Subject: Cordless pool cleaning robot for our 2027 range

Hello,

We sell pool equipment under our own brand and have it made under contract. We need a cordless robot for owners of private pools who are tired of mains cables. It should clean the floor, walls and waterline on its own. We plan on 20,000 a year.

It must work down to 2.5 m, be sealed to IP68, and run for three hours on the floor per charge at 10 m/min or faster. Please design for the charger we already stock, which gives 29.4 V at 2.5 A. The robot will live in chlorinated water and lie in the sun beside the pool, at −10 to 45 °C.

Our buyers carry it alone, so it may weigh 12 kg at most. It must fit within 550 × 450 × 300 mm for our shelves and cartons. They will pull it out by its handle while it is still full of water, so allow 200 N there.

It should hold at least 2.5 litres of leaves and keep back sand down to 0.15 mm. Emptying it must take no tools, and neither must replacing whatever wears out from scrubbing. No finger may reach the part that drives the water, even with the dirt container out.

The ex-works cost should stay under €230, as the robot sells at €799. We would rather save inside the robot than on a feature the owner notices.

The maker will be a contract manufacturer of household appliances. Such firms mould plastics and rubber, cast, stamp and machine metal, and assemble electronics. Their suppliers cover extrusions, springs, foam, motors, batteries, bearings and seals.

Please send us a design with your reasons, and tell us plainly where it falls short.

Kind regards,
Product management, pool care

**Design reasoning**

## What the water asks for

At 2.5 m the water presses with 25 kPa on anything dry. On a wall the robot must carry its weight in water by grip alone, so that weight must be small.

This rules out a sealed hull. The body between the tracks encloses about 19 litres (302 mm × 64,200 mm²), so it would need 19 kg to sink, against 12 kg allowed. The hull is therefore flooded, and only motors, battery and main electronics sit in a dry box. Foam floats and steel trim bars set the balance. I estimate 0.7 kg in water, still to be weighed.

## Layout within 300 mm of height

| Choice | Taken | Alternative, and why it loses |
|---|---|---|
| Running gear | Two tracks | Four bare wheels leave the sole, 14 mm up, to ground on a step's edge |
| Pump position | Behind the basket | Above it: 180 mm to the basket's top + 66 mm motor + 88 mm to the outlet = 334 mm. Lowering the basket by 34 mm leaves about 2.4 litres |
| Brush drive | Geared from the front wheels | A fourth motor adds a shaft, a bearing and two seals to the cost |
| Dry space | One box with three shaft exits | Three pods need three enclosures and more cable entries |

The basket stands in the middle, over a slot in the sole that narrows to 22 × 116 mm. Water passes the slot, a silicone flap and the 100 micron mesh, then leaves upward through the grille. The jet pushes the robot onto its tracks.

## One gear ring for travel and brush

All four wheels are alike, which saves a mould. Each has a 98-tooth internal ring of module 1.5. At the rear a 24-tooth pinion drives it; at the front it drives a 17-tooth brush gear. The brush axis lies inside the wheel's outline, so no intermediate gear is needed.

- **Torque:** the gear motor gives 0.9 N·m. Times 98/24 that is 3.7 N·m, and I rate the wheel at 3 N·m to allow for friction.
- **Speed:** 25 rpm on an 81.5 mm pitch radius is 12.8 m/min.
- **Brush:** I allow 0.3 N·m per half, or 1.7 N·m at the wheel. The remaining 1.3 N·m gives 16 N of thrust a side, 32 N in all, against 7 N of weight on a wall plus a few newtons of drag.
- **Teeth:** 3 N·m at 73.5 mm is 41 N. On a 7.4 mm face that is about 11 N/mm², and twice that at peak, against some 25 N/mm² for acetal in long running.
- **Shaft:** at a peak of 6 N·m the tooth load is 87 N, 28 mm beyond the bearing's middle. That bends the 8 mm shaft to 48 N/mm², and the 1.5 N·m of torque twists its 5.8 mm square end to about 40 N/mm². Stainless 316 yields at some 200 N/mm² and carries both.

The track has no cords and no tensioner. It is moulded 1.1% short, which gives about 17 N in each run (10 N/mm² × 154 mm² × 0.011). Driving the front wheel and brush takes 21 N of difference, so the slack run keeps about 6 N, and less when the ground takes full thrust. At stall it goes slack, and in normal driving too once the rubber has relaxed by more than a third.

## Moving water and holding to the wall

The pump motor gives 70 W at 3,000 rpm directly to a propeller. At about half efficiency and 8 kPa that moves 4.4 l/s. Through some 2,600 mm² of grille it leaves at 1.7 m/s and pushes with 7.5 N.

With a wet friction of 0.5, a wall needs 14 N for the weight alone, and 20 N when climbing against some 3 N of drag. The missing 12.5 N must come from suction under the sole: about 130 Pa over 96,000 mm², and more at the waterline, where the nose leaves the water and loses its lift. That seems attainable, but only a pool will prove it.

## Keeping three shafts dry

Each motor has the same shaft, ball bearing, pair of lip seals and seal housing. The box closes with 14 screws on a 3 mm O-ring squeezed by 23%. Each box is to be tested at 0.5 bar, twice the working pressure. A relief valve then closes the test port and vents gas if a cell fails. Gap filler leads the pump motor's heat into its wetted tower.

## Three hours from the stocked charger

29.4 V at 4.2 V a cell means seven cells in series. Two in parallel of 2.6 Ah each would give 131 Wh. At an estimated mean of 44 W that lasts 2.98 hours at best, as the diode in the charging line keeps the cells just short of full. A third row would add about 365 g and seven cells, and I leave it out for cost. Instead, the fourteen cells are 3.5 Ah ones of the same size, at a higher price: 25.2 V × 7 Ah = 176 Wh, or at best about 4.0 hours new and 3.2 at 80% capacity, if the mean of 44 W proves right. The pack weighs about 760 g.

## What the owner handles

The front band is the handle, with a 160 × 34 mm pocket behind it. A lip and seven ribs stiffen it. I estimate 27 N/mm² and 5 mm of give at 200 N, to be tested.

Basket and lid lift out together. Two pairs of magnets hold them with 68 N, against 56 N from a hull full of water. That is too little above the carrier's feet, so a latch between lid and shell, which shuts by itself and is opened by hand, must hold twice the push, 112 N. Its place on the curved joint, its spring and its release have still to be worked out. The brush sleeve is slit, so it peels off its core by hand.

The pump's intake cage narrows to gaps of 10 mm, its cover slots are 7 mm, and the grille slots are 6.5 mm at most. A 12 mm test finger is stopped at each, and a child's of 8.6 mm at the slots. With the basket out, though, the child's finger can pass beside the cover and through the cage. The 5.6 mm probe for children under three passes the slots too, and the blades lie only some 25 mm below the grille's top, so the gaps of grille, cover and cage must be narrowed.

A magnetic cap on the underside switches the robot off, but fingers caught in a track or brush can't wait for that. A red push button in the control panel therefore cuts the motors' supply until the robot is started anew. It takes 6 N, as the water at 2.5 m presses on its 12 mm cap with 2.8 N. Its contact uses one core of the panel's lead, so the box needs no further entry, and a broken lead stops the motors too.

## Materials and processes

At 20,000 a year moulds pay for nearly every shape. The price is draft, even walls and slides for side features.

| Pieces | Material | Process |
|---|---|---|
| Chassis, frames, guide ring, inlet cover, flap clamps | ABS | Injection moulding |
| Shell, fascia, bezels, lid, side panels, wheel covers, trims, grille | ASA, for sun | Injection moulding |
| Wheels, gears, brush support and end caps | Acetal, runs wet | Injection moulding |
| Motor box, battery bridge | PC-ABS | Injection moulding |
| Seal housings | PBT-GF30 | Injection moulding, bearing seat bored |
| Impeller | PA6-GF30 | Injection moulding |
| Basket, door, brush cores | PP | Injection moulding |
| Control panel | PC, clear to lamps | Injection moulding |
| Tracks, brush sleeves, scraper | EPDM | Rubber moulding |
| Drain flap; inlet flap | Silicone | Rubber moulding; die cutting |
| Socket cap, magnetic cap | TPE | Injection moulding |
| Output shafts | Stainless 316 | Turning, milling, grinding |
| Stub axles; trim weights | Stainless 316 | Cold heading; sawn bar |
| Floats; battery pads | Foam | Pressed; die cut |
| Main board, panel board | FR4 | Reflow soldering |

Bought in are motors, battery, bearings, seals, bushes, magnets, filter mesh, sensors, stop button, charging socket, cable entries, connectors and screws.

## Leads, assembly and service

Two leads leave the box through potted entries. Four sealed connectors lie on the side frames beside the basket's bay, so shell and fascia come off with the box shut. No lead crosses a moving joint.

The box is built and closed first, then screwed into the chassis. Guide ring, brush and side frames follow, then shell, propeller, grille and fascia. Wheels, tracks, panels and covers go on last, before the basket. Holes in the wheels' webs let a driver reach the shell and fascia screws behind them. A new battery is a workshop job.

## Check against the brief

| Target | Verdict |
|---|---|
| 550 × 450 × 300 mm | Met: 494 × 391 × 266 mm |
| 12 kg | Met: 10.4 kg |
| 10 m/min | Met: 12.8 m/min with the wheels at 25 rpm, and about 11 when the pack has sunk to 21 V |
| Three hours | To be confirmed by a timed run: 176 Wh at an estimated 44 W give at best 4.0 hours with new cells and 3.2 at 80% capacity |
| Floor, walls, waterline | The motors' 32 N of thrust covers some 10 N on a wall under water. The load at the waterline is still to be worked out; grip on floor, walls and at the waterline to be tested |
| 2.5 m, IP68 | To be tested |
| 2.5 litres, 0.15 mm | Volume met: about 3.1 litres. The mesh is 0.1 mm, but the basket door meets basket and slot without a gasket, so both joints are to be tested with fine sand |
| Emptying and brush change without tools | Met as drawn: basket, its door and the brush sleeve come free by hand. The lid's latch must do the same |
| No finger at the propeller | Met by gap size for the 12 mm finger; missed for the children's probes of 8.6 and 5.6 mm |
| 200 N at the handle | Strength to be tested. The basket's hold while the full robot hangs is missed: 68 N against 112 N |
| Stocked charger | Met in voltage and current; its plug has to match the socket |
| Sun, chlorine, −10 to 45 °C | To be tested. Charging below 0 °C harms the cells and must be barred |
| €230 | Not costed, so not shown; quotes must settle it before release. Three motors, like wheels, one shaft design and moulded parts serve it |

These weak spots stay open:

- A track without a tensioner may jump teeth at stall, and once relaxed in normal driving too. It needs one, as a lower limit on the motors' torque would help only at stall.
- The 0.7 mm gap round the grille lets in water that bypasses the basket: 166 mm², about 7% of the slot's area. The lid's 0.3 mm joint and its two air holes add to it. The flow left at the slot has to be worked out, and a soft lip put round the grille if it is too small.
- Magnets alone hold the basket, with 1.2 times the water's push instead of twice.

The model that follows doesn't have the latch yet. Next come:

1. The latch: no release without it, as people could be hurt.
2. A timed run on the floor: this holds up release too.
3. Gaps under 5.6 mm in grille, cover and cage, likewise before release.

design.py (build123d, millimetres) builds the pieces and their assembly, and ends with product, the parts list, where each made piece names the folder of its shop programs. Its other words: bodies: what moves as one, the first standing still; joins: how the copies of a body hold; joints: a tree, each at 0 in the pose drawn; after: joints that move first; holds_by: the pair that keeps a setting, or hand, or load; lifted: off the floor for this move; couples: gears, screws, belts and cables; rolls: how it runs on the floor; cables: drawn only; order: each copy with the way it comes from, and how far; show: about six seconds of the product at work; comes_out: pulls right out; along: threaded on before the wire is fixed; limbs: a latch, tab or flap that bends as part of its piece; yearly: how many are made in a year; spec: the ratings, loads, sizes and flows of such a product; drives: what moves each axis; tools: tool points with their payload. Part 1 of 3:

FILE: design.py
"""Cordless tracked pool cleaning robot. x is forward, y to the left, the origin lies on the floor under the middle of the wheelbase."""
import math
from functools import cache

from build123d import *


# ---- Axes
AXLE_X, AXLE_Z = 155, 87
MODULE, RING_TEETH, PINION_TEETH, BRUSH_TEETH, BACKLASH, GEAR_W, PINION_W = 1.5, 98, 24, 17, 0.3, 8, 7.4
PINION_ANGLE, BRUSH_ANGLE = -18, -39  # where the motor's pinion and the brush lie, seen from their wheels' axles
PUMP_X = -91
STAR_ANGLE = 182


def polar(r, angle, centre=(0, 0)):
    return centre[0] + r * math.cos(math.radians(angle)), centre[1] + r * math.sin(math.radians(angle))


FRONT, REAR = (AXLE_X, AXLE_Z), (-AXLE_X, AXLE_Z)
DRIVE_X, DRIVE_Z = polar(MODULE * (RING_TEETH - PINION_TEETH) / 2, PINION_ANGLE, REAR)
BRUSH_X, BRUSH_Z = polar(MODULE * (RING_TEETH - BRUSH_TEETH) / 2, BRUSH_ANGLE, FRONT)

# ---- Mouldings in general
WALL, THIN, DRAFT, GAP = 3, 2.5, 0.6, 0.3
JOINT = 0.1  # the pump sucks on the whole hull, so its joints are shut, or no wider than this
SLOPE = math.tan(math.radians(DRAFT))
BIG, SMALL = (4.2, 13), (2.9, 9.5)  # tapping screws: diameter, length
BIG_PILOT, BIG_CLEAR, BIG_BOSS = 3.3, 4.8, 8.6
SMALL_PILOT, SMALL_CLEAR, SMALL_BOSS = 2.3, 3.4, 6.4

# ---- Hull: a spool between the tracks, with a raised rail along each edge
HULL_Y, DECK_R, RAIL_R, RAMP_Y = 151, 75, 80, (131, 143)
FRAME_Y = HULL_Y - WALL
DECK_Z = AXLE_Z + DECK_R
SHELL_X, SHELL_TAIL = 163, 228  # the shell's front edge, and the angle round the rear axle at which it ends
BAND_X, BAND_CORNER, FASCIA_Z = 207, 20, 90.5
HANDLE_X, HANDLE_Y, HANDLE_CORNER, HANDLE_BLEND, HANDLE_CREST = 174, 80, 16, 3, 1
LIP_X, LIP_Z, LIP_T, LIP_ROOT, LIP_GRIP_Z = BAND_X + 0.8, 125, 4.2, 10, 142  # the handle's lip, the radius at its ends, and where it is held
LIP_RIBS, LIP_RIB_PITCH, LIP_RIB_T, LIP_RIB_TOE = 7, 22, 1.6, 119
WINDOW_Y, WINDOW_Z, WINDOW_W, WINDOW_H, WINDOW_BACK = 110, 122.5, 37.5, 22.5, 208
KEYS_X, KEYS_BACK_Y, KEYS_FRONT_Y, KEYS_FOOT, KEYS_SCREW = 133, 119, 104, 148, (146, 123)
KEY_PITCH, KEY_COUNT, KEYS_BOARD_Z, KEYS_PEG_Y, KEYS_PEG = 21, 7, 154, 86, 2.6
KEYS_BOARD, LEAD_Y = (24, 184), (-74, -52.5, 74)  # the leads of the right sensor, the main board and the left sensor
STOP_AT, STOP_BUTTON, STOP_LEAD, STOP_LEAD_D = (148, 100), (12, 16, 16), (154, 80), 2  # the stop button's place, its barrel, head and depth, and where its lead meets the panel's board
PORT_Y, PORT_Z, PORT_D, PORT_FLOOR, PORT_BLEND = 91, 91, 44, -218, 2
DECK_SEAM = (70, 124)
SHELL_GATE = (-10, 10, 2.2)  # x, width and depth of the gate in the shell's edge

# ---- Dome. Each ring lists (x, y, z) along the left side, from its open end to its middle
ROOF = [(-175, 250), (-150, 256), (-120, 260.5), (-85, 263), (-50, 264.5), (-10, 264), (35, 259.5), (70, 248), (97, 232), (115, 216), (127, 201), (138, 183)]
ROOF_R = 1100  # its crown from side to side
SEAM = ((-49.5, 263), (-34, 208))  # the slanted joint between lid and hump
LID_EDGE = [(-80, 210), (-34, 208), (5, 203), (45, 194), (85, 182), (115, 173), (145, 165)]
BROW = [(-75, 61, 259), (-35, 70, 260), (5, 79, 259), (40, 83, 253), (71, 82, 242), (97, 73, 226), (114, 54, 211), (122.5, 27, 202), (124.5, 0, 199)]
TEMPLE = [(-75, 79, 250), (-35, 86, 251), (5, 91, 248), (41, 92, 241), (74, 89, 229), (100, 78, 213), (117.5, 57, 200), (125, 29, 193), (126.5, 0, 191)]
CHEEK = [(-75, 89, 237), (-35, 95, 237), (5, 98, 234), (42, 98, 226), (76, 94, 213), (103, 82, 199), (120, 59, 189), (126, 30, 184), (127.5, 0, 183)]
JAW = [(-75, 106, 205), (-35, 110, 203), (5, 112, 198), (44, 111, 189), (80, 103, 178), (106, 87, 170), (122, 61, 165), (128, 31, 163), (129.5, 0, 162)]
NECK = [(-75, 109, 181), (-35, 112, 181), (5, 114, 179), (44, 113, 176), (80, 104, 172), (106, 86, 170), (121, 60, 169), (126.5, 31, 169), (128, 0, 169)]
FOOT = [(-75, 120, 160), (-35, 122, 160), (5, 125, 160), (46, 126, 160), (85, 117, 160), (111, 95, 160), (125, 64, 160), (129, 32, 160), (130, 0, 160)]
STEP = 1.2  # each tier of the lid stands this far outside the one above
# the hump, level by level: z, half width at the seam, the shoulder's x and y, the tail's x, and how round the tail is
HUMP = [(100, 127, -219, 112, -223, 1), (112, 127, -222, 112, -226, 1), (124, 127, -221, 112, -225, 1), (136, 127, -217, 112, -221, 1), (148, 127, -210, 111, -215, 1), (160, 124, -198, 109, -206, 1), (172, 118, -178, 107, -192, 1.1),
        (184, 114, -154, 106, -175, 1.3), (196, 112, -128, 106, -162, 1.6), (208, 109, -99, 105, -156, 2), (220, 104, -67, 102, -154, 2.3), (232, 99, -32, 98, -153, 2.5), (244, 94, -10, 93, -152.5, 2.6), (256, 89, 0, 88, -152, 2.6)]
HUMP_BLEND = [*((x, 90, size) for x, size in ((-15, 4), (-35, 5), (-55, 6), (-75, 7), (-95, 7.5), (-115, 8), (-135, 8))), *((-AXLE_X, angle, size) for angle, size in ((90, 8), (106, 7), (122, 5), (138, 2.5)))]  # along its foot: x and angle from the line of the axles, and size
CAP_FOOT = [(-10, 99, 221), (-42, 96.5, 225), (-72, 93, 229), (-101, 85, 233), (-126, 70, 236), (-145, 40, 239), (-151, 0, 240)]
CAP_SIDE = [(-10, 91, 243), (-42, 89, 245), (-72, 86, 247), (-100, 79, 249), (-124, 65, 250), (-143, 37, 251), (-149, 0, 251)]
CAP_TOP = [(-10, 60, 264), (-42, 60, 264), (-70, 59, 264), (-94, 54, 263), (-114, 43, 262), (-130, 24, 260), (-136, 0, 259)]
RIDGE_X, RIDGE_R, RIDGE_TOP, RIDGE_NOSE = -15, 360, 266, 121  # the ridge's nose stands upright under the strip
STRIP_W, STRIP_T, STRIP_END, STRIP_PEGS = 12, 1.8, 125, (20, 65, 108)
GRIP_X, GRIP_Y, GRIP_CORNER, GRIP_FLOOR, GRIP_END = -17, 50, 15, 240, 8
GRILLE_R, GRILLE_SLOTS, GRILLE_SPOKES = 37.5, ((5, 10), (12, 17.5), (19.5, 25.5), (27.5, 34)), 4

# ---- Tracks and wheels. Heights are measured outward from the side frame's face
TRACK_FROM, TRACK_TO, TRACK_BEVEL, TRACK_BAND = 1, 39.5, 14, 4  # 80 Shore A
RIM_R, RIM_IN, RIM_FROM, RIM_TO = 79.5, 72.8, 5, 37.5
RUN_TEETH, WHEEL_TEETH = 28, 46  # track teeth along one straight run, and round a wheel
TRACK_X = AXLE_X - 3  # the track is stretched by 1.1% over the wheels; it is drawn as short as it is moulded
PITCH_R = RIM_R + TRACK_BAND / 2
TRACK_PITCH = (2 * TRACK_X + math.pi * PITCH_R) / (RUN_TEETH + WHEEL_TEETH / 2)
CLEAT_FOOT, CLEAT_TOP, LUG_EVERY = 8, 6.6, 3
TOOTH_FOOT, TOOTH_TOP, TOOTH_H, TOOTH_FROM, TOOTH_TO, TRACK_PLAY = 7, 5.6, 4, 16.5, 33.5, 0.5  # flanks of 10 degrees, too steep to ride out of their grooves
WEB_AT = RIM_FROM + GEAR_W
HUB_R, HUB_TO, AXLE_D, AXLE_KNURL, AXLE_SEAT, AXLE_HEAD = 10.5, 27, 11.85, 12.25, 11.8, (18, 2.5)
AXLE_THREAD = (5, 0.8, 13)  # M5
WHEEL_BUSH, BRUSH_BUSH = (12, 14, 15, 20), (16, 18, 12, 24)  # bore, outside, length, flange; the flange is 1 thick
BUSH_GRIP, WHEEL_WASHER, LUG_R = 0.08, (5.3, 20, 1.2), 66
COVER_R, COVER_RING, COVER_DISH, COVER_FACE = 79, 70.5, 40.5, 42.5
STAR = ((68.5, 0), (53.5, -17.5), (25.5, -122))  # radius and angle of one arm's tip, heel and notch
INNER_STAR, STAR_T, STAR_PEG_R = ((37, -11), (30, -25), (14.5, -141)), 4, 46
HOOK_R, HOOK_ANGLE, HOOK_W, HOOK_T, BARB, BARB_LEDGE = 27, STAR_ANGLE - 23, 12, 3, 0.8, 0.4
PEG_D, PEG_STUD, PEG_HEAD = 3, 4.5, (5.2, 3.4, 2)  # the trims' pegs stand so far proud, and are heat-staked to such a head

# ---- Side frames and panels, drawn for the right side: x forward, y up from the axles
CHEEK_W, CHEEK_END, CHEEK_CORNER = 18, -60, 9
PANEL_R, PANEL_END, PANEL_CLEAR, PANEL_FACE, PANEL_SCOOP, PANEL_RIM = 77.2, 112, 81.5, 39.5, 3.5, 34.5
TRIM_T, TRIM_PEGS = 2, ((75, 52), (-25, 42), (-66, 0), (-78, -53))
TRIM_BACK = [(4, 77), (-8, 71.5), (-68, 29), (-75, 15), (-PANEL_END, -60), (-PANEL_END, -77), (-69, -56.5)]
TRIM_ARCH = [(-69, -56.5), (-50, -19), (-34, 4), (-20, 19), (-4, 29.5), (10, 32)]
SIDE_PAD = (46, 39.3, 30, 14.5)  # centre, length, height
CREASE_END = (PANEL_END, -69)
GUIDE_Y, GUIDE_T, GUIDE_TO = 71.8, 2.8, 31  # the inner faces of the two guides under the track's runs
CLIP_X, CLIP_W, CLIP_T, CLIP_BARB, CLIP_CATCH, CLIP_NOSE, LOCATOR_X = 82, 14, 2.2, 1.2, 13, 4, 100  # the panel's four clips and four locating ribs
FRAME_RIBS, FRAME_RIB_H = ((-82, -36), (-82, 6), (-56, 46)), 9  # rear end and height
STAY_D, STAY_H, STAY_TAPER, STAY_PLAY = 28, 11, 3, 0.1  # the collar round the seal housing's nose
# Trim: flooded, the robot weighs 0.7 kg in water, half on each axle, and the lift acts 3 above its centre of mass. Basket, brush hood and lid let their air out.
FLOAT, FLOAT_RISE = (140, 90, 32), 13  # its pocket stays under the shell's screws
INNER_FLOAT, INNER_FLOAT_AT = (100, 30, 48), (-110, 55)  # over the motor box, where it carries the heavy tail
WEIGHT, WEIGHT_AT, WEIGHT_PITCH = (100, 25, 12), (-10, 120), 60

# ---- Brush. Heights are measured from the middle of the robot
BRUSH_R, SLEEVE_R, SLEEVE_FROM, SLEEVE_TO, FINS, FIN_BEVEL = 49.3, 29, 4.5, 131, 24, 9  # stretched over its core, each fin reaches 1 below the tracks and is bent back
CORE_R, CORE_WALL, CORE_KEYS, CORE_HEX, CORE_SHOULDER, CORE_TIP, SLEEVE_GRIP = 25.5, 2.2, (90, 180, 270), 10, 139.5, 157, 0.6
SLIT, TABS, TAB_L, TAB_T, TAB_TOE = 2.4, (30, 68, 106), 24, 2.5, 1.5  # the sleeve is open between two fins, and hooks into the core
HOOD_R, SUPPORT_T, SUPPORT_PIN, SUPPORT_SCREWS = 52.5, 4, 8, (-14, 14)
SUPPORT_TOP = HOOD_R - 3.2
HOOD_VENT, HOOD_VENT_Y, LID_VENT, LID_VENT_AT = (5, 30), 45, 5, (20, 254.8)  # air holes

# ---- Screws through the side frames into the hull's lugs, as (x, z)
LUG_L, LUG_REACH, LUG_SPREAD = 13, 17, 35
SHELL_LUGS = [(100, 153), (-40, 153), polar(LUG_R, 110, REAR), polar(LUG_R, 205, REAR)]
FASCIA_LUGS = [polar(LUG_R, 72, FRONT), polar(LUG_R, 28, FRONT)]
CHASSIS_LUGS = [(-165, 23.5), (-40, 23.5), (95, 23.5), (188, 109.5)]

# ---- Chassis, basket and flaps
FLOOR_Z, FLOOR_END, WELL_Z, WELL_PLAY = 14, -172, 70, 8
INLET_X, INLET_L, INLET_HALF, INLET_TOP, INLET_SEAT = 56, 22, 58, 30, 3
DRAIN_X, DRAIN_HALF, DRAIN_CLAMP_X = (-194, -178), 46, -164
SCRAPER_X, SCRAPER_HALF, SCRAPER_TIP = 26, 92, 1.5
CLAMP_L, CLAMP_W, CLAMP_T, CLAMP_PITCH, FLAP_T, FLAP_HOLE, FLAP_SQUEEZED = 88, 10, 2, 60, 1.5, 6, 1.2
WEIGHT_FEET = [(WEIGHT_AT[0] + t * WEIGHT_PITCH / 2, s * WEIGHT_AT[1]) for s in (1, -1) for t in (1, -1)]
CAP_SEAT = (-82, 28, 30)  # x, diameter and height of the seat for the magnetic cap that switches the robot off
BASKET_X, BASKET_HALF, BASKET_CORNER, BASKET_Z, BASKET_WALL, MESH_T = (-34, 98), 90, 24, (26.5, 180), 2.2, 0.3
MESH_ROWS, MESH_BAR, MESH_SILL, ROOF_WINDOW = 2, 6, 38, (46, 70)
TOWERS = [(-14, 66, 246.5), (62, 50, 235.5)]  # where the lid is screwed to the basket: x, y and height
DOOR_Z, CHIMNEY_TOP, HINGE, KNUCKLE_D, KNUCKLE_Y, PIN = 24, 52, (-38.5, 26.5), 7, (40, 48, 56, 64), (3, 24)
FLAP_X, FLAP_CORNER = INLET_X - INLET_L / 2 - 11, 5
LATCH_W, LATCH_SILL, LATCH_TOP, LATCH_BARB, LATCH_SWING = 24, 52, 62, 2.3, 6
DOOR_SWING, FLAP_SWING, BASKET_LIFT = 267, 70, 400
DOOR_RIB_T, DOOR_RIB_H, DOOR_LIP = 1.8, 14, 5
MAGNET, MAGNET_AT, MAGNET_GAP = (15, 5), (0, 60), 0.7  # two pairs hold the basket with 68 N; a hull full of water pushes on the lid with 56 N at most

# ---- Motor box
BOX_X, BOX_HALF, BOX_CORNER, BOX_FLOOR, BOX_RIM, BOX_WALL, BOX_FLANGE = (-196, -61), 108.6, 14, 34, 118, 3.8, 13
BOX_CORD, BOX_GROOVE = 3, (3.9, 2.3)
BOX_SCREWS = [(x, s * y) for x, y in ((-53, 22), (-53, 66), (-68.6, 115.6), (-138, 116.6), (-197.6, 110.2), (-204, 66), (-204, 22)) for s in (1, -1)]
BOX_FEET, FOOT_Z = [(x, y) for x in (-160, -85) for y in (80, -80)], 21
BOX_TOP = BOX_RIM + BOX_WALL
BOX_RIBS, BOX_RIB_H = (-90, -56, -39, -19, 0, 19, 39, 56, 90), 18  # they keep the pump's tower upright at 2.5 m
GLAND_AT, GLAND_WALL, VALVE_AT, ELECTRODE_AT = (-86, 72), 2, (-165, 72), (-178, 9)
LID_PORTS = [GLAND_AT, (GLAND_AT[0], -GLAND_AT[1]), VALVE_AT]  # the box is leak-tested through the third, which then takes the relief valve
CONNECTOR, CONNECTOR_GRIP = (10, 62), 0.4  # a mated pair of M8 cable plugs
FORK_X, FORK_Y, FORK_LEVELS = 30, 130, (113, 72)  # the connectors lie on the frames, beside the basket's bay: above for charging socket and panel, below for the sensors
LEAD_D, SENSOR_LEAD_D = 4.5, 3
BATTERY, BATTERY_X = (68, 132, 41), -157  # 7 x 2 cells of 18650 with their protection board
PAD, PAD_T, PAD_Y, PAD_CORNER = (50, 20, 6), 4, 46, 4  # the foam is squeezed by a third
BATTERY_Z = BOX_FLOOR + BOX_WALL
BRIDGE_Z = BATTERY_Z + BATTERY[2] + PAD_T
BRIDGE_LEGS = [(x, y) for x in (-180, -134) for y in (77, -77)]
BOARD, BOARD_CORNER, BOARD_AT, BOARD_HOLES, BOARD_T = (82, 160), 3, (-147, 0, 92), [(x, y) for x in (-35, 20) for y in (-58, 58)], 1.6
LEG_D, LEG_SEAT = 14, 11.5

# ---- The sealed shaft, alike on all three motors. Heights are measured from the motor's face
DRIVE_Y, PUMP_Z = 104, 178
GEAR_MOTOR, PUMP_MOTOR, MOTOR_PILOT, MOTOR_PCD, MOTOR_SHAFT = (36, 84), (50, 66), 22, 28, (8, 7, 20)
SEAT_T, RING_TOP, RING_IN, RING_OUT, RING_PCD, O_RING = 4.4, 11.5, 36, 43, 49.2, (38, 1.5)
BEARING, BEARING_AT, SEAL, SEAL_AT, NOSE_D, NOSE_TO = (8, 22, 7), 23.5, (8, 16, 5), (32.3, 38.8), 22, 47
BEARING_SEAT, END_FLOAT, JOURNAL, SEAL_TRACK = 22.01, 0.8, 8.005, 7.97  # H7 and k5: the motor's bearings locate the shaft, and this one floats. It slips over the seals' track
SHAFT_TIP, SEAL_RAMP, SHAFT_CHAMFER = 7.2, 1.1, 0.6  # the square passes under the seals' lips, and a cone of 20 degrees opens them
COUPLING_D, COUPLING_FROM, SET_SCREW, SET_SCREW_AT, SQUARE, SQUARE_FROM, SHAFT_END, HUB_WEB = 16, 3, (4, 5), 14, 5.8, 45, 54, 1.8
RELIEF, SHAFT_THREAD = (1.1, 0.2), (4, 0.7, 8)  # the groove for the grinding wheel; M4
IMPELLER_R, IMPELLER_HUB, BLADES, BLADE_SWEEP, BLADE_FROM, BLADE_RISE, BLADE_T = 34.2, 8.5, 4, 60, 49, 8, 2.6
TOWER_D, DUCT_R, DUCT_Z, DUCT_TOP, BARS, LEG_ANGLES = 59, 35, 214, 243, 20, (63, 297, 135, 225)
EAR_R, EAR_Z, EAR_FOOT, EAR_W, EAR_ANGLE = 30.6, 248, 239, 6.6, 105  # the deflector's two ears and their bosses, which the impeller's blades can pass
LEG_R, DUCT_FOOT, DUCT_SPIGOT, DUCT_SLOT, COLUMN_D, GRILLE_PLAY = 49, PUMP_Z, 3, 0.4, 12, 0.7  # the guide ring stands on four spigots at the top of the pump's tower
DUCT_LEGS = [polar(LEG_R, a, (PUMP_X, 0)) for a in LEG_ANGLES]
GUARD_X, GUARD_Z, GUARD_HALF, GUARD_SINK, GUARD_RIB_Y = -47, (114, 232), 82, 3, 25
PLUGS = {"battery": (-33, -44), "charger": (-33, -31), "left motor": (35, 40), "right motor": (35, -40), "pump": (21, 22), "pump sensors": (35, -19), "panel": (-18, -73), "reed switch": (-14, -54), "water": (-22, 73)}  # on the main board


# ======== Shapes that several pieces are cut from
LOW = (Align.CENTER, Align.CENTER, Align.MIN)
SIDES = (1, -1)  # left, right
OVER = Rot(180, 0, 0)


def block(x0, x1, y0, y1, z0, z1):
    return Solid.make_box(x1 - x0, y1 - y0, z1 - z0, Plane((x0, y0, z0)))


def slab(outline, half=200):
    """A side outline (x, z) drawn out across the robot."""
    return Solid.extrude(Face(Wire.make_polygon([(x, -half, z) for x, z in outline])), (0, 2 * half, 0))


def drum(centre, r, half=200):
    return Solid.make_cylinder(r, 2 * half, Plane((centre[0], -half, centre[1]), z_dir=(0, 1, 0)))


def under(curve):
    """The face below a side curve (x, z)."""
    first, last = (curve[0][0], 0, curve[0][1]), (curve[-1][0], 0, curve[-1][1])
    return Face(Wire([Edge.make_spline([Vector(x, 0, z) for x, z in curve]), *Wire.make_polygon([last, (last[0], 0, 0), (first[0], 0, 0), first], close=False).edges()]))


def ring(points):
    """A closed section: a curve through the points and their mirror images, shut by a line."""
    both = [Vector(p) for p in points] + [Vector(x, -y, z) for x, y, z in points[-2::-1]]
    return Wire([Edge.make_spline(both, parameters=list(range(len(both)))), Edge.make_line(both[-1], both[0])])


def inset(points, by, rise=0, z=None):
    """The same ring drawn in by so much in plan, raised, or laid flat at z."""
    way = 1 if points[-1][0] > points[0][0] else -1
    line = [points[0], *points, (points[-2][0], -points[-2][1], 0)]
    moved = []
    for before, (x, y, high), after in zip(line, points, line[2:]):
        along = Vector(after[0] - before[0], after[1] - before[1]).normalized() * by * way
        moved.append((x + along.Y * (len(moved) > 0), y - along.X, high + rise if z is None else z))
    return moved


def skin(*bands):
    """A solid from smooth bands of rings that meet in creases; the first and the last ring are flat."""
    faces = [face for band in bands for face in Shell.make_loft([ring(points) for points in band], ruled=len(band) == 2).faces()]
    return Solid(Shell([*faces, Face(ring(bands[0][0])), Face(ring(bands[-1][-1]))])).fix()


def round_the_axles(section):
    """A cross-section, drawn upward from the line of the axles at x = 0, carried round the whole loop of the track."""
    turned = [Pos(AXLE_X, 0, 0) * section, Pos(-AXLE_X, 0, 0) * Rot(0, 180, 0) * section]
    ends = [Solid.revolve(face, 180, Axis((way * AXLE_X, 0, 0), (0, 1, 0))) for face, way in zip(turned, SIDES)]
    runs = [Solid.extrude(face, (-way * 2 * AXLE_X, 0, 0)) for face, way in zip(turned, SIDES)]
    return Pos(0, 0, AXLE_Z) * ends[0].fuse(ends[1], *runs).solid()


@cache
def hull(wall=0):
    """The spool between the side frames, which are screwed tight against it; with a wall, the room inside it, which is open at both sides."""
    edge, deck, rail = FRAME_Y + 13 * bool(wall), DECK_R - wall, RAIL_R - wall
    foot, top = (y + wall / 4 for y in RAMP_Y)
    with BuildSketch(Plane.YZ) as section:
        with BuildLine():
            for s in SIDES:
                TangentArc((s * foot, deck), (s * top, rail), tangent=(s, 0))
                Polyline((s * top, rail), (s * edge, rail), (s * edge, 0))
            Line((foot, deck), (-foot, deck))
            Line((edge, 0), (-edge, 0))
        make_face()
    return round_the_axles(section.sketch.face())


@cache
def roof(wall=0):
    """All that lies under the arched top of lid and hump."""
    curve = [(x - wall * max(x, 0) / 150, z - wall * (1 - max(x, 0) / 400)) for x, z in ROOF]
    pivot = Axis((0, 0, ROOF[4][1] - ROOF_R), (1, 0, 0))
    return Solid.revolve(under(curve).rotate(pivot, -8), 16, pivot)


def seam_x(z):
    (x1, z1), (x0, z0) = SEAM
    return x0 + (x1 - x0) * (z - z0) / (z1 - z0)


def behind_seam(shift=0):
    return slab([(seam_x(20) + shift, 20), (seam_x(300) + shift, 300), (-300, 300), (-300, 20)])


def under_lid_edge(rise=0):
    return Solid.extrude(Pos(0, -200, 0) * under([(x, z + rise) for x, z in LID_EDGE]), (0, 400, 0))


def ridge_sweep(section, start, end):
    """A cross-section (y, depth under the strip's top) carried along the ridge's arc between two x."""
    pivot = Axis((RIDGE_X, 0, RIDGE_TOP - RIDGE_R), (0, 1, 0))
    first, last = (math.degrees(math.asin((x - RIDGE_X) / RIDGE_R)) for x in (start, end))
    face = Face(Wire.make_polygon([(RIDGE_X, y, RIDGE_TOP - depth) for y, depth in [*section, *((-y, depth) for y, depth in section[::-1])]]))
    return Solid.revolve(face.rotate(pivot, first), last - first, pivot)


def plinth(x0, x1, half, corner, z0, z1, taper=DRAFT, y=0):
    """A rounded oblong of the given size at z0 that narrows toward z1 (or widens, with a negative taper)."""
    less = abs(z1 - z0) * math.tan(math.radians(taper))
    ends = [Wire.make_rect(x1 - x0 - 2 * d, 2 * (half - d), Plane(((x0 + x1) / 2, y, z))) for z, d in ((z0, 0), (z1, less))]
    return Solid.make_loft([end.fillet_2d(corner - d, end.vertices()) for end, d in zip(ends, (0, less))], ruled=True)


@cache
def dome(wall=0):
    """The lid as one solid of three tiers and a ridge, or the room inside it."""
    step = 0 if wall else STEP
    jaw, brow = inset(JAW, wall * 1.1 + STEP * bool(wall)), inset(BROW, wall * 1.1, -wall * 0.6)
    cheek, temple = inset(CHEEK, wall * 1.1, -wall * 0.2), inset(TEMPLE, wall * 1.1, -wall * 0.5)
    ledge, visor = inset(cheek, -step, -step / 3), inset(brow, step, step / 3)
    bands = [(inset(jaw, -1, z=150), jaw), (jaw, ledge), (ledge, cheek), (cheek, temple, brow), (brow, visor), (visor, inset(visor, 12, z=285))]
    tiers = skin(*(band for band in bands if band[0] != band[-1])) & roof(wall)
    top = STRIP_T + wall
    ridge = ridge_sweep([(STRIP_W / 2 - 0.5 - wall * 0.8, top), (15 - wall, 33)], RIDGE_X + 45 * bool(wall), STRIP_END + 10)
    return tiers + (ridge & plinth(-60, RIDGE_NOSE - wall, 16, 15, 205, 275, 1))


@cache
def collar(wall=0):
    """The skirt that rises from the deck to the lid's edge."""
    top = inset([tuple((a + b) / 2 for a, b in zip(low, high)) for low, high in zip(JAW, CHEEK)], 0.4 + wall * 1.05)
    neck, foot = inset(NECK, wall, -wall * 0.3), inset(FOOT, wall * 0.8, -wall * 0.9)
    return skin((inset(foot, -0.5, z=150), foot), (foot, neck, top), (top, inset(top, 4, z=240)))


def hump_level(z, width, shoulder_x, shoulder_y, tail, fullness):
    fine = [Vector(shoulder_x + (tail - shoulder_x) * (1 - abs(t) ** 2.5) ** (1 / fullness), shoulder_y * t, z) for t in (math.cos(k * math.pi / 200) for k in range(201))]
    path = Wire.make_polygon(fine, close=False)
    back = [path.position_at(k / 12) for k in range(13)]
    flanks = [Edge.make_spline([Vector(30, s * width, z), Vector((30 + shoulder_x) / 2, s * (0.75 * width + 0.25 * shoulder_y), z), Vector(shoulder_x, s * shoulder_y, z)][::s], parameters=[0, 1, 2]) for s in SIDES]
    return Wire([flanks[0], Edge.make_spline(back, parameters=list(range(13))), flanks[1], Edge.make_line((30, -width, z), (30, width, z))])


@cache
def hump(wall=0):
    """The pump's hump with its sloping back, its shoulders and its cap."""
    levels = []
    for before, (z, width, shoulder_x, shoulder_y, tail, fullness), after in zip([HUMP[0], *HUMP], HUMP, [*HUMP[1:], HUMP[-1]]):
        back = [wall * min(math.hypot(1, (after[k] - before[k]) / (after[0] - before[0])), 2.2) for k in (2, 4)]
        levels.append(hump_level(z, width - wall * 1.08, shoulder_x + back[0], shoulder_y - wall * 1.04, tail + back[1], fullness))
    (x0, _, z0), (x1, _, z1) = CAP_FOOT[0], CAP_FOOT[-1]
    ledge = [(x, z0 + 4 - wall + (z1 - z0) * (x - x0) / (x1 - x0)) for x in (60, -260)]
    foot, side, top = inset(CAP_FOOT, wall), inset(CAP_SIDE, wall * 0.9, -wall * 0.45), inset(CAP_TOP, wall * 0.4, -wall * 0.92)
    cap = skin((inset(foot, 6, z=205), foot), (foot, side, top), (top, inset(top, 10, z=280))) & roof(wall)
    return (Solid.make_loft(levels) & slab([*ledge, (-260, 0), (60, 0)])) + cap


# ======== Features. Each of these adds to, or cuts from, the part that is being built
def turned(outline, mode=Mode.ADD):
    """An outline (radius, height) turned about z."""
    add(Solid.revolve(Face(Wire.make_polygon([(r, 0, z) for r, z in outline])), 360, Axis.Z), mode=mode)


def post(d, z0, z1, taper=DRAFT, mode=Mode.ADD):
    """A round post or hole of diameter d at z0 that narrows toward z1."""
    r = d / 2 - abs(z1 - z0) * math.tan(math.radians(taper))
    turned([(0, z0), (d / 2, z0), (r, z1), (0, z1)], mode)


def hole(d, z0, z1, taper=0):
    post(d, z0, z1, taper, Mode.SUBTRACT)


def tapped_hole(top, d, pitch, depth):
    """A countersunk blind thread, drilled three pitches deeper."""
    r, drill, floor = d / 2, (d - pitch) / 2, top - depth - 3 * pitch
    turned([(0, top), (r + 0.3, top), (r, top - 0.3), (r, top - depth), (drill, top - depth), (drill, floor), (0, floor - 0.6 * drill)], Mode.SUBTRACT)


def rib(outline, root, mode=Mode.ADD):
    """A rib in the xz plane through the outline (x, z), which thins away from the height of its first point."""
    faces = [Wire.make_polygon([(x, s * (root / 2 - abs(z - outline[0][1]) * SLOPE), z) for x, z in outline]) for s in SIDES]
    add(Solid.make_loft(faces, ruled=True), mode=mode)


def barb_room(root, catch, top):
    """The room over a barb, up through a window in the face at z = top: the mould forms the barb through it."""
    lean = (root - catch) * SLOPE
    outline = [(-0.1, catch), (BARB_LEDGE, catch), (BARB, catch - BARB + BARB_LEDGE), (BARB + 1.6, top), (-0.1 - (top - catch) * SLOPE, top)]
    half = lambda z: HOOK_W / 2 - lean + (z - catch) / (top - catch) * (lean + 1)
    return Solid.make_loft([Wire.make_polygon([(x, s * (half(z) + 0.1), z) for x, z in outline]) for s in SIDES], ruled=True)


def hook(root, catch, top):
    """A snap arm that hangs from z = root; its barb points to +x and bears upward at z = catch, on a narrow ledge that lets go when it is prised."""
    lean = (root - catch) * SLOPE
    rib([(-HOOK_T - lean - 0.1, root), (-0.1 - lean, root), (-0.1, catch), (BARB_LEDGE, catch), (BARB, catch - BARB + BARB_LEDGE), (BARB - 0.02, catch - 1), (-0.9, catch - 3.6), (-HOOK_T, catch - 3.6)], HOOK_W)
    add(barb_room(root, catch, top), mode=Mode.SUBTRACT)


def fork(d, root):
    """A blade across x that rises from z = root and holds a round of diameter d on the x axis."""
    r = d / 2
    with Locations(Rot(0, 0, 90)):
        rib([(-r - 3.4, root), (r + 3.4, root), (r + 2.4, r), (-r - 2.4, r)], 2.4)
        add(drum((0, 0), r, 1.5) + slab([(-r, 0), (r, 0), (r + 0.1, r - 1), (r + 0.8, r), (-r - 0.8, r), (-r - 0.1, r - 1)], 1.5), mode=Mode.SUBTRACT)


def plug_forks(root):
    """Two forks that rise from z = root and grip a connector on the x axis, and a web between them."""
    at, top = 14, -CONNECTOR[0] / 2 - 2
    rib([(-at, root), (at, root), (at, top), (-at, top)], 2.2)
    with Locations(*((s * at, 0) for s in SIDES)):
        fork(CONNECTOR[0] - CONNECTOR_GRIP, root)


def peg(root, seat, staked):
    """A peg that hangs from z = root through a wall whose back is at z = seat: as moulded, or staked."""
    wide, narrow, high = PEG_HEAD
    post(PEG_D, root, seat if staked else seat - PEG_STUD)
    if staked:
        turned([(0, seat), (wide / 2, seat), (narrow / 2, seat - high), (0, seat - high)])


def catch_window(z0, z1):
    add(block(-HOOK_T - 1.5, 0, -HOOK_W / 2 - 0.2, HOOK_W / 2 + 0.2, z0, z1), mode=Mode.SUBTRACT)


def teeth(count, tip, root, extra):
    """An involute outline with a tooth on +x; tip and root are in modules from the pitch circle, extra widens each tooth."""
    pitch = MODULE * count / 2
    base, outer, inner = pitch * math.cos(math.radians(20)), pitch + tip * MODULE, pitch - root * MODULE
    involute = lambda r: math.tan(math.acos(base / r)) - math.acos(base / r)
    half = lambda r: math.degrees((math.pi * MODULE / 2 + extra) / (2 * pitch) + involute(pitch) - involute(max(r, base)))
    start, edges = max(base, inner), []
    for k in range(count):
        at = lambda r, s, n=k: Vector(*polar(r, 360 * n / count + s * half(r)))
        for s in SIDES:
            edges.append(Edge.make_three_point_arc(*(at(r, s) for r in (start, (start + outer) / 2, outer))))
            if inner < start:
                edges.append(Edge.make_line(at(inner, s), at(start, s)))
        edges += [Edge.make_line(at(outer, -1), at(outer, 1)), Edge.make_line(at(inner, 1), at(inner, -1, k + 1))]
    return Face(Wire(edges))


def star_face(arm, z):
    return Face(Wire.make_polygon([(*polar(r, STAR_ANGLE + a - 120 * k), z) for k in range(3) for r, a in arm]))


# ======== Tracks and wheels
def track_places():
    """A place for each tooth of the track, at one pitch all round, on the line of the axles, with y pointing outward."""
    along = [(k - RUN_TEETH / 2) * TRACK_PITCH for k in range(RUN_TEETH + WHEEL_TEETH // 2)]
    half = [Pos(-min(max(s, -TRACK_X), TRACK_X), 0) * Rot(0, 0, math.degrees(math.copysign(max(abs(s) - TRACK_X, 0), s) / PITCH_R)) for s in along]
    return [turn * place for turn in (Rot(0, 0, 0), Rot(0, 0, 180)) for place in half]


def trapezium(y0, w0, y1, w1):
    return Face(Wire.make_polygon([(-w0 / 2, y0), (w0 / 2, y0), (w1 / 2, y1), (-w1 / 2, y1)][::1 if y1 > y0 else -1]))


def make_track():
    """The ends of the wheels' grooves keep it from walking inward, and lugs behind the wheels, in the place of every third tooth, from walking off."""
    back = RIM_R + TRACK_BAND
    sections = [(TRACK_FROM, AXLE_Z - 1.5), (TRACK_FROM + 1.5, AXLE_Z), (TRACK_TO - TRACK_BEVEL, AXLE_Z), (TRACK_TO, back + 0.3)]
    cleat = Solid.make_loft([Pos(0, 0, z) * trapezium(back - 1, CLEAT_FOOT, top, CLEAT_TOP).outer_wire() for z, top in sections], ruled=True)
    flanks = trapezium(RIM_R + 0.5, TOOTH_FOOT + 0.2, RIM_R - TOOTH_H, TOOTH_TOP)
    tooth, lug = (Solid.extrude(Pos(0, 0, z0) * flanks, (0, 0, z1 - z0)) for z0, z1 in ((TOOTH_FROM, TOOTH_TO), (TRACK_FROM, RIM_FROM - TRACK_PLAY)))
    with BuildPart() as track:
        with BuildSketch(Plane.XY.offset(TRACK_FROM)):
            SlotCenterToCenter(2 * TRACK_X, 2 * back)
            SlotCenterToCenter(2 * TRACK_X, 2 * RIM_R, mode=Mode.SUBTRACT)
        extrude(amount=TRACK_TO - TRACK_FROM)
        add([place * feature for k, place in enumerate(track_places()) for feature in (cleat, tooth if k % LUG_EVERY else lug)])
    return track.part


def make_wheel():
    """All four are alike: the ring gear takes the motor's pinion at the rear and drives the brush at the front."""
    web_top, lean, seat = WEB_AT + THIN, (RIM_TO - WEB_AT) * SLOPE, (WHEEL_BUSH[1] - BUSH_GRIP) / 2
    with BuildPart() as wheel:
        turned([(0, WEB_AT), (RIM_IN - 4, WEB_AT), (RIM_IN - 4, RIM_FROM), (RIM_R - 1.3, RIM_FROM), (RIM_R - 1.1, WEB_AT + 1), (RIM_R, WEB_AT + 2), (RIM_R - lean, RIM_TO), (RIM_IN + lean, RIM_TO),
                (RIM_IN, web_top), (HUB_R, web_top), (HUB_R - 0.2, HUB_TO), (0, HUB_TO)])
        extrude(Pos(0, 0, RIM_FROM) * teeth(RING_TEETH, 1.25, 0.8, BACKLASH / 2), GEAR_W, dir=(0, 0, 1), mode=Mode.SUBTRACT)
        ends = [Pos(0, 0, z) * trapezium(RIM_R + 0.5, TOOTH_FOOT + 0.7 + more, RIM_R - TOOTH_H - GAP - more / 2, TOOTH_TOP + 0.4 + more).outer_wire() for z, more in ((TOOTH_FROM - TRACK_PLAY, 0), (RIM_TO, 0.5))]
        with PolarLocations(0, WHEEL_TEETH):
            add(Solid.make_loft(ends, ruled=True), mode=Mode.SUBTRACT)
        with PolarLocations(0, 6, HOOK_ANGLE + 30):
            rib([(HUB_R - 1, web_top - 1), (RIM_IN + 1, web_top - 1), (RIM_IN + 1, RIM_TO - 8), (HUB_R + 12, HUB_TO - 2), (HUB_R - 1, HUB_TO - 2)], 1.8)
        with PolarLocations(LUG_R - 1, 6, HOOK_ANGLE):
            hole(12, WEB_AT, web_top)  # water drains here, and a driver reaches the screws of shell and fascia
        with PolarLocations(HOOK_R, 3, HOOK_ANGLE):
            catch_window(WEB_AT, web_top)
        turned([(0, WEB_AT), (seat + 0.5, WEB_AT), (seat, WEB_AT + 0.5), (seat, HUB_TO), (0, HUB_TO)], Mode.SUBTRACT)
    return wheel.part


def make_wheel_cover():
    back = COVER_DISH - THIN
    with BuildPart() as cover:
        with BuildSketch(Plane.XZ) as section:
            Polygon((0, back), (RIM_IN - 2.6, back), (RIM_IN - 2.4, RIM_TO - 4), (RIM_IN - 0.7, RIM_TO - 4), (RIM_IN - 0.1, RIM_TO), (RIM_IN, back + 1.5), (COVER_R - 2, back + 1.5), (COVER_R - 1.9, RIM_TO),
                    (COVER_R, RIM_TO), (COVER_R - 0.1, COVER_FACE), (COVER_RING + 1, COVER_FACE), (COVER_RING - 0.5, COVER_DISH), (0, COVER_DISH), align=None)
            fillet(section.vertices().group_by(Axis.Y)[-1], 1.5)
        revolve(axis=Axis.Z)
        with PolarLocations(HOOK_R, 3, HOOK_ANGLE):
            hook(back, WEB_AT, COVER_DISH)
        with PolarLocations(STAR_PEG_R, 3, STAR_ANGLE - 10):
            hole(PEG_D + 0.1, back, COVER_DISH)
    return cover.part


def make_wheel_star(staked=True):
    top = COVER_DISH + STAR_T
    with BuildPart() as star:
        extrude(star_face(STAR, COVER_DISH), STAR_T, dir=(0, 0, 1), taper=12)
        extrude(star_face(INNER_STAR, top), 1.2, dir=(0, 0, -1), mode=Mode.SUBTRACT)
        with PolarLocations(STAR_PEG_R, 3, STAR_ANGLE - 10):
            peg(COVER_DISH, COVER_DISH - THIN, staked)
    return star.part


def make_stub_axle():
    d, t = AXLE_HEAD
    end = HUB_TO + GAP
    with BuildPart() as axle:
        turned([(0, -WALL - t), (d / 2, -WALL - t), (d / 2, -WALL), (AXLE_KNURL / 2, -WALL), (AXLE_KNURL / 2, AXLE_SEAT - 1.5), (AXLE_D / 2, AXLE_SEAT - 0.5), (AXLE_D / 2, end - 0.5), (AXLE_D / 2 - 0.5, end), (0, end)])
        tapped_hole(end, *AXLE_THREAD)
    return axle.part


# ======== Side panels
def between_wheels(outline, less=0):
    return (Face(Wire(outline)) - [Pos(s * AXLE_X, 0) * Face(Wire.make_circle(PANEL_CLEAR + less)) for s in SIDES]).faces().sort_by(SortBy.AREA)[-1]


def panel_plate(less, top):
    ends = [Pos(0, 0, z) * between_wheels(Wire.make_rect(2 * (PANEL_END - d), 2 * (PANEL_R - d)).edges(), d).outer_wire() for z, d in ((PANEL_RIM, less), (top, less + 0.15))]
    return Solid.make_loft(ends, ruled=True)


def lines(*points):
    return Wire.make_polygon(points, close=False).edges()


def scoop(top, grow=0):
    """The hollow of the panel's lower field, deepest under the trim and along the bottom, with a crease between."""
    corner, up = Vector(TRIM_ARCH[0]), Vector(0, 0, 1)
    crease = (Vector(CREASE_END) - corner).normalized()
    rim = [Edge.make_spline([Vector(x - grow, y + grow) for x, y in TRIM_ARCH]), *lines((TRIM_ARCH[-1][0] - grow, TRIM_ARCH[-1][1] + grow), (130, TRIM_ARCH[-1][1] + grow), (130, -90), (-139 - grow, -90 + grow), (corner.X - grow, corner.Y + grow))]
    field = Solid.extrude(Pos(0, 0, top - 10) * Face(Wire(rim)), (0, 0, 12))
    gable = Wire.make_polygon([(0, -50, -PANEL_SCOOP * 2.5), (0, 0, -0.2), (0, 130, -PANEL_SCOOP * 1.3), (0, 130, 5), (0, -50, 5)])
    return field & Solid.extrude(Plane(corner - crease * 100 + up * top, crease, up) * Face(gable), crease * 350)


def at_guides(x):
    """Four places on the inner faces of the track's guides, with x pointing into the guide."""
    return [Pos(t * x, s * GUIDE_Y) * Rot(0, 0, s * 90) for s in SIDES for t in SIDES]


@cache
def make_right_panel():
    """Four ribs set it between the frame's guides. Four clips sit on these and catch in their windows, where a screwdriver frees them."""
    back, tip = PANEL_FACE - THIN, CLIP_CATCH - CLIP_NOSE
    with BuildPart() as panel:
        add(panel_plate(0, PANEL_FACE))
        add(panel_plate(2, back), mode=Mode.SUBTRACT)
        add([scoop(back, 2) & panel_plate(GAP, PANEL_FACE - 1), scoop(back, 2) & (Pos(0, 0, -5) * panel_plate(4, PANEL_FACE + 3))])
        with Locations(*((0, FLOAT_RISE + s * (FLOAT[1] / 2 - 8)) for s in SIDES)):  # two ribs keep the float in its pocket
            rib([(-15, back + 0.5), (55, back + 0.5), (54, FLOAT[2]), (-14, FLOAT[2])], 1.5)
        with Locations(*at_guides(CLIP_X)):
            rib([(-CLIP_T - 0.3, back + 0.5), (CLIP_BARB + 0.1, back + 0.5), (CLIP_BARB, GUIDE_TO), (-0.1, GUIDE_TO), (-0.1, CLIP_CATCH), (CLIP_BARB - 0.1, CLIP_CATCH), (CLIP_BARB - 0.12, CLIP_CATCH - 1), (-0.9, tip), (-CLIP_T, tip)], CLIP_W)
        with Locations(*at_guides(LOCATOR_X)):
            rib([(-8, back + 0.5), (-0.05, back + 0.5), (-0.17, GUIDE_TO - 5), (-1.5, GUIDE_TO - 8), (-5, GUIDE_TO - 8)], 1.6)
        add(scoop(PANEL_FACE), mode=Mode.SUBTRACT)
        x, y, length, height = SIDE_PAD
        add(plinth(x - length / 2, x + length / 2, height / 2 - 0.5, 2, PANEL_FACE - 1, PANEL_FACE + 1.5, 3, y))
        with Locations(*TRIM_PEGS):
            hole(PEG_D + 0.1, back - PANEL_SCOOP, PANEL_FACE)
    return panel.part


def make_left_panel():
    return mirror(make_right_panel(), Plane.YZ)


@cache
def make_right_trim(staked=True):
    x, y, length, height = SIDE_PAD
    outline = between_wheels([Edge.make_spline([Vector(p) for p in TRIM_ARCH]), *lines(TRIM_ARCH[-1], (PANEL_END, TRIM_ARCH[-1][1]), (PANEL_END, TRIM_BACK[0][1]), *TRIM_BACK)])
    with BuildPart() as trim:
        extrude(Pos(0, 0, PANEL_FACE) * outline, TRIM_T, dir=(0, 0, 1))
        with BuildSketch(Plane.XY.offset(PANEL_FACE)):
            with Locations((x, y - 2)):
                RectangleRounded(length + 2 * GAP, height + 4, 2)
        extrude(amount=TRIM_T, mode=Mode.SUBTRACT)
        with Locations(*TRIM_PEGS):
            peg(PANEL_FACE, PANEL_FACE - THIN, staked)
    return trim.part


def make_left_trim(staked=True):
    return mirror(make_right_trim(staked), Plane.YZ)


def make_float(length, high, thick):
    with BuildPart() as foam:
        add(plinth(-length / 2, length / 2, high / 2, 10, 0, thick, 1.5))
        fillet(foam.edges().group_by(Axis.Z)[-1], 3)
    return foam.part


# ======== Brush
def core_r(z):
    return CORE_R - (z - SLEEVE_FROM) * SLOPE


def core_keys(mode):
    with Locations(*(Rot(0, 0, angle) for angle in CORE_KEYS)):
        rib([(CORE_R - 1, SLEEVE_FROM), (CORE_R + 1.5, SLEEVE_FROM), (core_r(SLEEVE_TO) + 1.5, SLEEVE_TO), (core_r(SLEEVE_TO) - 1, SLEEVE_TO)], 4, mode)


def tab_window(z, reach=CORE_R + 1):
    """The window in the core that takes one tab of each edge of the sleeve."""
    return block(CORE_R - 2 * CORE_WALL, reach, -SLIT / 2 - TAB_T, SLIT / 2 + TAB_T, z - TAB_L / 2 - GAP, z + TAB_L / 2 + GAP)


def sleeve_tab(z, s):
    """The section of a tab on side s of the slit; its toe lies under the core's wall."""
    edge, back, toe = SLIT / 2, SLIT / 2 + TAB_T, SLIT / 2 + TAB_T + TAB_TOE
    catch = math.sqrt((core_r(z) - CORE_WALL) ** 2 - toe ** 2)
    return Wire.make_polygon([(r, s * w, z) for r, w in ((SLEEVE_R - 2, edge), (SLEEVE_R - 2, back), (catch, back), (catch, toe), (catch - 1, toe), (catch - 3.5, back - 0.5), (catch - 3.5, edge))])


def make_brush_sleeve():
    """Wrapped round its core and hooked in, so that it is changed on the robot, without tools."""
    foot = SLEEVE_R - 1
    fin = [(foot, SLEEVE_FROM), (SLEEVE_R + 7, SLEEVE_FROM), (BRUSH_R, SLEEVE_FROM + FIN_BEVEL), (BRUSH_R, SLEEVE_TO - FIN_BEVEL), (SLEEVE_R + 7, SLEEVE_TO), (foot, SLEEVE_TO)]
    with BuildPart() as sleeve:
        turned([(CORE_R - SLEEVE_GRIP, SLEEVE_FROM), (SLEEVE_R, SLEEVE_FROM), (SLEEVE_R, SLEEVE_TO), (core_r(SLEEVE_TO) - SLEEVE_GRIP, SLEEVE_TO)])
        with PolarLocations(0, FINS, 180 / FINS):
            add(Solid.make_loft([Wire.make_polygon([(r, s * (1.5 - (r - foot) / 35), z) for r, z in fin]) for s in SIDES], ruled=True))
        core_keys(Mode.SUBTRACT)
        add(block(0, SLEEVE_R + 1, -SLIT / 2, SLIT / 2, SLEEVE_FROM, SLEEVE_TO), mode=Mode.SUBTRACT)
        add([Solid.make_loft([sleeve_tab(z + t * TAB_L / 2, s) for t in SIDES], ruled=True) for z in TABS for s in SIDES])
    return sleeve.part


def make_brush_core():
    end, neck = SLEEVE_TO - CORE_WALL, BRUSH_BUSH[1] / 2 + 1
    with BuildPart() as core:
        turned([(CORE_R - CORE_WALL, SLEEVE_FROM), (CORE_R, SLEEVE_FROM), (core_r(SLEEVE_TO), SLEEVE_TO), (neck + 0.2, SLEEVE_TO), (neck, CORE_SHOULDER), (0, CORE_SHOULDER), (0, CORE_SHOULDER - THIN),
                (neck - THIN, CORE_SHOULDER - THIN), (neck - THIN + 0.2, end), (core_r(end) - CORE_WALL, end)])
        core_keys(Mode.ADD)
        with BuildSketch(Plane.XY.offset(CORE_SHOULDER)):
            RegularPolygon(CORE_HEX / 2, 6, major_radius=False)
        extrude(amount=CORE_TIP - CORE_SHOULDER, taper=DRAFT)
        hole(BIG_PILOT, CORE_TIP, CORE_SHOULDER - THIN, DRAFT)
        add([tab_window(z) for z in TABS], mode=Mode.SUBTRACT)
        with PolarLocations(16.5, 4, 45):
            hole(6, end, SLEEVE_TO)  # the core floods and drains
    return core.part

def make_brush_cap():
    """A light press in the core, where the support keeps it captive; it runs on the support's pin."""
    face, seat, bore = SUPPORT_T / 2 + 0.7, CORE_R - CORE_WALL + 0.03, SUPPORT_PIN / 2 + 0.15
    with BuildPart() as cap:
        turned([(bore + 0.5, face), (CORE_R + 2, face), (CORE_R + 2, SLEEVE_FROM), (seat, SLEEVE_FROM), (seat - 8 * SLOPE, SLEEVE_FROM + 8), (seat - 0.6, SLEEVE_FROM + 9), (seat - 2, SLEEVE_FROM + 9), (seat - 2.2, SLEEVE_FROM + 0.3),
                (bore + 2.3, SLEEVE_FROM + 0.3), (bore + 2.1, SLEEVE_FROM + 9), (bore - 11 * SLOPE, SLEEVE_FROM + 9), (bore, face + 0.5)])
    return cap.part


def make_brush_gear():
    """Its hub is the brush's journal, and takes the core's hexagon."""
    start, socket, journal = CORE_SHOULDER - HULL_Y, CORE_TIP - HULL_Y + 0.2, BRUSH_BUSH[0] / 2 - 0.08
    with BuildPart() as gear:
        extrude(Pos(0, 0, RIM_FROM - 0.8) * teeth(BRUSH_TEETH, 1, 1.25, -BACKLASH / 2), PINION_W, dir=(0, 0, 1))
        turned([(0, start), (journal - 0.6, start), (journal + start * SLOPE, start + 0.5), (journal, 1.3), (journal + 2, 1.3), (journal + 2, RIM_FROM), (0, RIM_FROM)])
        with BuildSketch(Plane.XY.offset(start)):
            RegularPolygon(CORE_HEX / 2 + 0.08, 6, major_radius=False)
        extrude(amount=socket - start, taper=DRAFT, mode=Mode.SUBTRACT)
        hole(BIG_CLEAR, socket, WEB_AT)
        hole(15, WEB_AT, socket + 2, 2)
    return gear.part


def make_brush_support():
    """Hangs between the halves; y is up, and its pins run along z."""
    top, reach = SUPPORT_TOP, 14
    with BuildPart() as support:
        with BuildSketch() as plate:
            Polygon((-7, 0), (7, 0), (SUPPORT_SCREWS[1], top), (SUPPORT_SCREWS[0], top), align=None)
            Circle(9)
        extrude(plate.sketch, SUPPORT_T / 2, both=True)
        with Locations(*(Pos(x, 0) * Rot(-90, 0, 0) for x in SUPPORT_SCREWS)):
            post(SMALL_BOSS, top - 10, top, 0)
            hole(SMALL_PILOT, top - 8, top)
        for s in SIDES:
            turned([(0, 0), (SUPPORT_PIN / 2, 0), (SUPPORT_PIN / 2 - reach * SLOPE, s * (reach - 1)), (SUPPORT_PIN / 2 - 0.7, s * reach), (0, s * reach)])
            hole(3.8, s * reach, 0, DRAFT)
    return support.part


# ======== Hull
def lugs(places, downward=False):
    """Tubes for the side frames' screws. Two webs tie each to the hull's skin, or to the chassis under it, and are cut off there."""
    with BuildPart() as tubes:
        for x, z in places:
            toward = (0, 0, -1) if downward else (x - min(max(x, -AXLE_X), AXLE_X), 0, z - AXLE_Z)
            with Locations(*(Plane((x, s * FRAME_Y, z), toward, (0, -s, 0)) for s in SIDES)):
                post(BIG_BOSS - 0.2, 0, LUG_L, -DRAFT)
                with Locations(*(Rot(0, 0, s * LUG_SPREAD) for s in SIDES)):
                    rib([(0, LUG_L), (LUG_REACH, LUG_L), (LUG_REACH, 0), (0, 0)], 2.2)
                hole(BIG_PILOT, 0, LUG_L - 1.5, DRAFT)
    return tubes.part


def boss(z0, z1, big=True, depth=None):
    """A screw boss from its root at z0 to its face at z1."""
    post(BIG_BOSS if big else SMALL_BOSS, z0, z1)
    hole(BIG_PILOT if big else SMALL_PILOT, z1, z1 - math.copysign(depth or abs(z1 - z0) - 1, z1 - z0), DRAFT)


def leg(top, foot, wall=THIN):
    """A hollow leg, open at top, with the screw's seat at its foot."""
    inward = math.copysign(wall, top - foot)
    post(LEG_D, top, foot)
    hole(LEG_D - 3.6, top, foot + inward, DRAFT)
    hole(BIG_CLEAR, foot + inward, foot)


def keys_body(less, z0, z1, front=SHELL_X):
    """The control panel's outline, drawn in by less; it narrows upward."""
    ends = []
    for z, d in ((z0, less), (z1, less + (z1 - z0) * SLOPE)):
        outline = Wire.make_polygon([(KEYS_X + d, KEYS_BACK_Y - 1.6 * d, z), (KEYS_X + d, 1.6 * d - KEYS_BACK_Y, z), (front - d, 0.6 * d - KEYS_FRONT_Y, z), (front - d, KEYS_FRONT_Y - 0.6 * d, z)])
        ends.append(outline.fillet_2d(3 - d, outline.vertices()))
    return Solid.make_loft(ends, ruled=True)


def on_deck(edge, wall=0):
    ends = (edge.position_at(k) for k in (0.1, 0.5, 0.9))
    return all(abs(math.hypot(max(abs(p.X) - AXLE_X, 0), p.Z - AXLE_Z) - DECK_R + wall) < 0.05 for p in ends)


def hump_blends(wall=0):
    """The coves along the feet of the hump's flanks, which run out toward the seam and the tail."""
    flank = lambda start: max(point.Y for point, _ in hump(wall).find_intersection_points(Axis(start, (0, 1, 0))))
    sections = []
    for along, angle, size in HUMP_BLEND:
        out = Vector(0, 0, 1).rotate(Axis.Y, 90 - angle)
        at = lambda rise, y: Vector(along, y, AXLE_Z) + out * (DECK_R - wall + rise)
        low, high = flank(at(0, 0)), flank(at(size, 0))
        foot, toe, top = at(0, low), at(-0.3, low + size), at(size, high - 0.3)
        sections.append(Wire([Edge.make_three_point_arc(toe, foot + ((toe + top) / 2 - foot) * 0.6, top), *lines(top, at(-1, high - 2), toe)]))
    left = Solid.make_loft(sections)
    return [left, left.mirror(Plane.XZ)]


@cache
def upper_body(wall=0):
    """Deck, hump and collar, or the room inside them, which is open toward the lid."""
    body = hull(wall) + ((hump(wall) + hump_blends(wall)) & behind_seam(-wall)) + ((collar(wall) - behind_seam(-2 * wall)) & under_lid_edge(wall - GAP))
    return body + plinth(seam_x(GRIP_FLOOR) - 12, 0, GUARD_HALF + 4.5, 6, 190, GRIP_FLOOR, 3) if wall else body  # the water's way to the pump


PORT = Plane((PORT_FLOOR, PORT_Y, PORT_Z), (0, 1, 0), (-1, 0, 0))  # z points out of the rear


def make_shell():
    kept = slab([(SHELL_X, 300), (SHELL_X, 140), (-AXLE_X, 140), REAR, polar(150, SHELL_TAIL, REAR), (-300, 0), (-300, 300)])
    with BuildPart() as shell:
        add((upper_body() - upper_body(WALL)) & kept)
        with Locations((PUMP_X, 0)):
            hole(2 * (GRILLE_R + GRILLE_PLAY), 250, 270)
        add((PORT * Solid.make_cone(PORT_D / 2 + 2, PORT_D / 2 + 3, 20, Plane.XY.offset(-WALL))) & hull(WALL / 2))  # charging recess
        with Locations(PORT):
            hole(PORT_D - 1, 0, 20, -2)
        fillet([edge for edge in shell.edges(Select.LAST) if on_deck(edge)], PORT_BLEND)
        with Locations(PORT):
            hole(12.2, -WALL, 0)
        for s in SIDES:  # the seam that runs from each end of the control panel to the collar
            start, end = Vector(KEYS_X + 2, s * (KEYS_BACK_Y - 1), DECK_Z), Vector(DECK_SEAM[0], s * DECK_SEAM[1], DECK_Z)
            add(Solid.extrude(Plane(start, z_dir=end - start, x_dir=(0, 0, 1)) * Face(Wire.make_polygon([(-0.4, 0), (0.2, 0.6), (0.2, -0.6)])), end - start), mode=Mode.SUBTRACT)
        add(keys_body(-GAP, KEYS_FOOT, DECK_Z + 2, SHELL_X + 3), mode=Mode.SUBTRACT)
        with Locations(*((KEYS_SCREW[0], s * KEYS_SCREW[1]) for s in SIDES)):
            boss(DECK_Z - WALL + 1, KEYS_FOOT + THIN, big=False)
        add(lugs(SHELL_LUGS) & hull(WALL / 2))
    return shell.part


def window_funnel(grow, depth=0):
    """The sensor's recess, which narrows backward."""
    mouth = AXLE_X + RAIL_R + 1
    return Plane((mouth, 0, WINDOW_Z), (0, 0, 1), (-1, 0, 0)) * plinth(-WINDOW_H / 2 - grow, WINDOW_H / 2 + grow, WINDOW_W / 2 + grow, 5.5 + grow, 0, mouth - WINDOW_BACK + depth, 8)


def behind_band(wall=0):
    return plinth(100, BAND_X + wall, RAMP_Y[1] + wall, BAND_CORNER + wall, 120, 175, -3)


def fascia_body(wall=0):
    """The deck with the front band, which stands as high as the rails."""
    return hull(wall) + ((drum(FRONT, RAIL_R - wall, RAMP_Y[1] + 1) & block(AXLE_X, 260, -200, 200, AXLE_Z, 200)) - behind_band(wall))


def handle_pocket(grow=0):
    return plinth(HANDLE_X - grow, 260, HANDLE_Y + grow, HANDLE_CORNER + grow, DECK_Z + 8, 85, DRAFT if grow else -DRAFT)


def behind_lip(grow=0):
    return plinth(100, LIP_X + grow, HANDLE_Y + grow, LIP_ROOT + grow, DECK_Z + 8, 85, DRAFT if grow else -DRAFT)


def handle_mouth():
    """The pocket behind the front band, with its rounded edge."""
    pocket = handle_pocket() & behind_lip()
    deck = (drum(FRONT, DECK_R, RAMP_Y[0]) - pocket).solid()
    rim = [edge for edge in deck.edges() if on_deck(edge) and abs(edge.center().Y) < HANDLE_Y + 2 and edge.center().Z > AXLE_Z + 5]
    blend = block(HANDLE_X - 2 * HANDLE_BLEND, 260, -HANDLE_Y - 2 * HANDLE_BLEND, HANDLE_Y + 2 * HANDLE_BLEND, AXLE_Z, DECK_Z + 5) - deck.fillet(HANDLE_BLEND, rim)
    return pocket + (blend & behind_band())
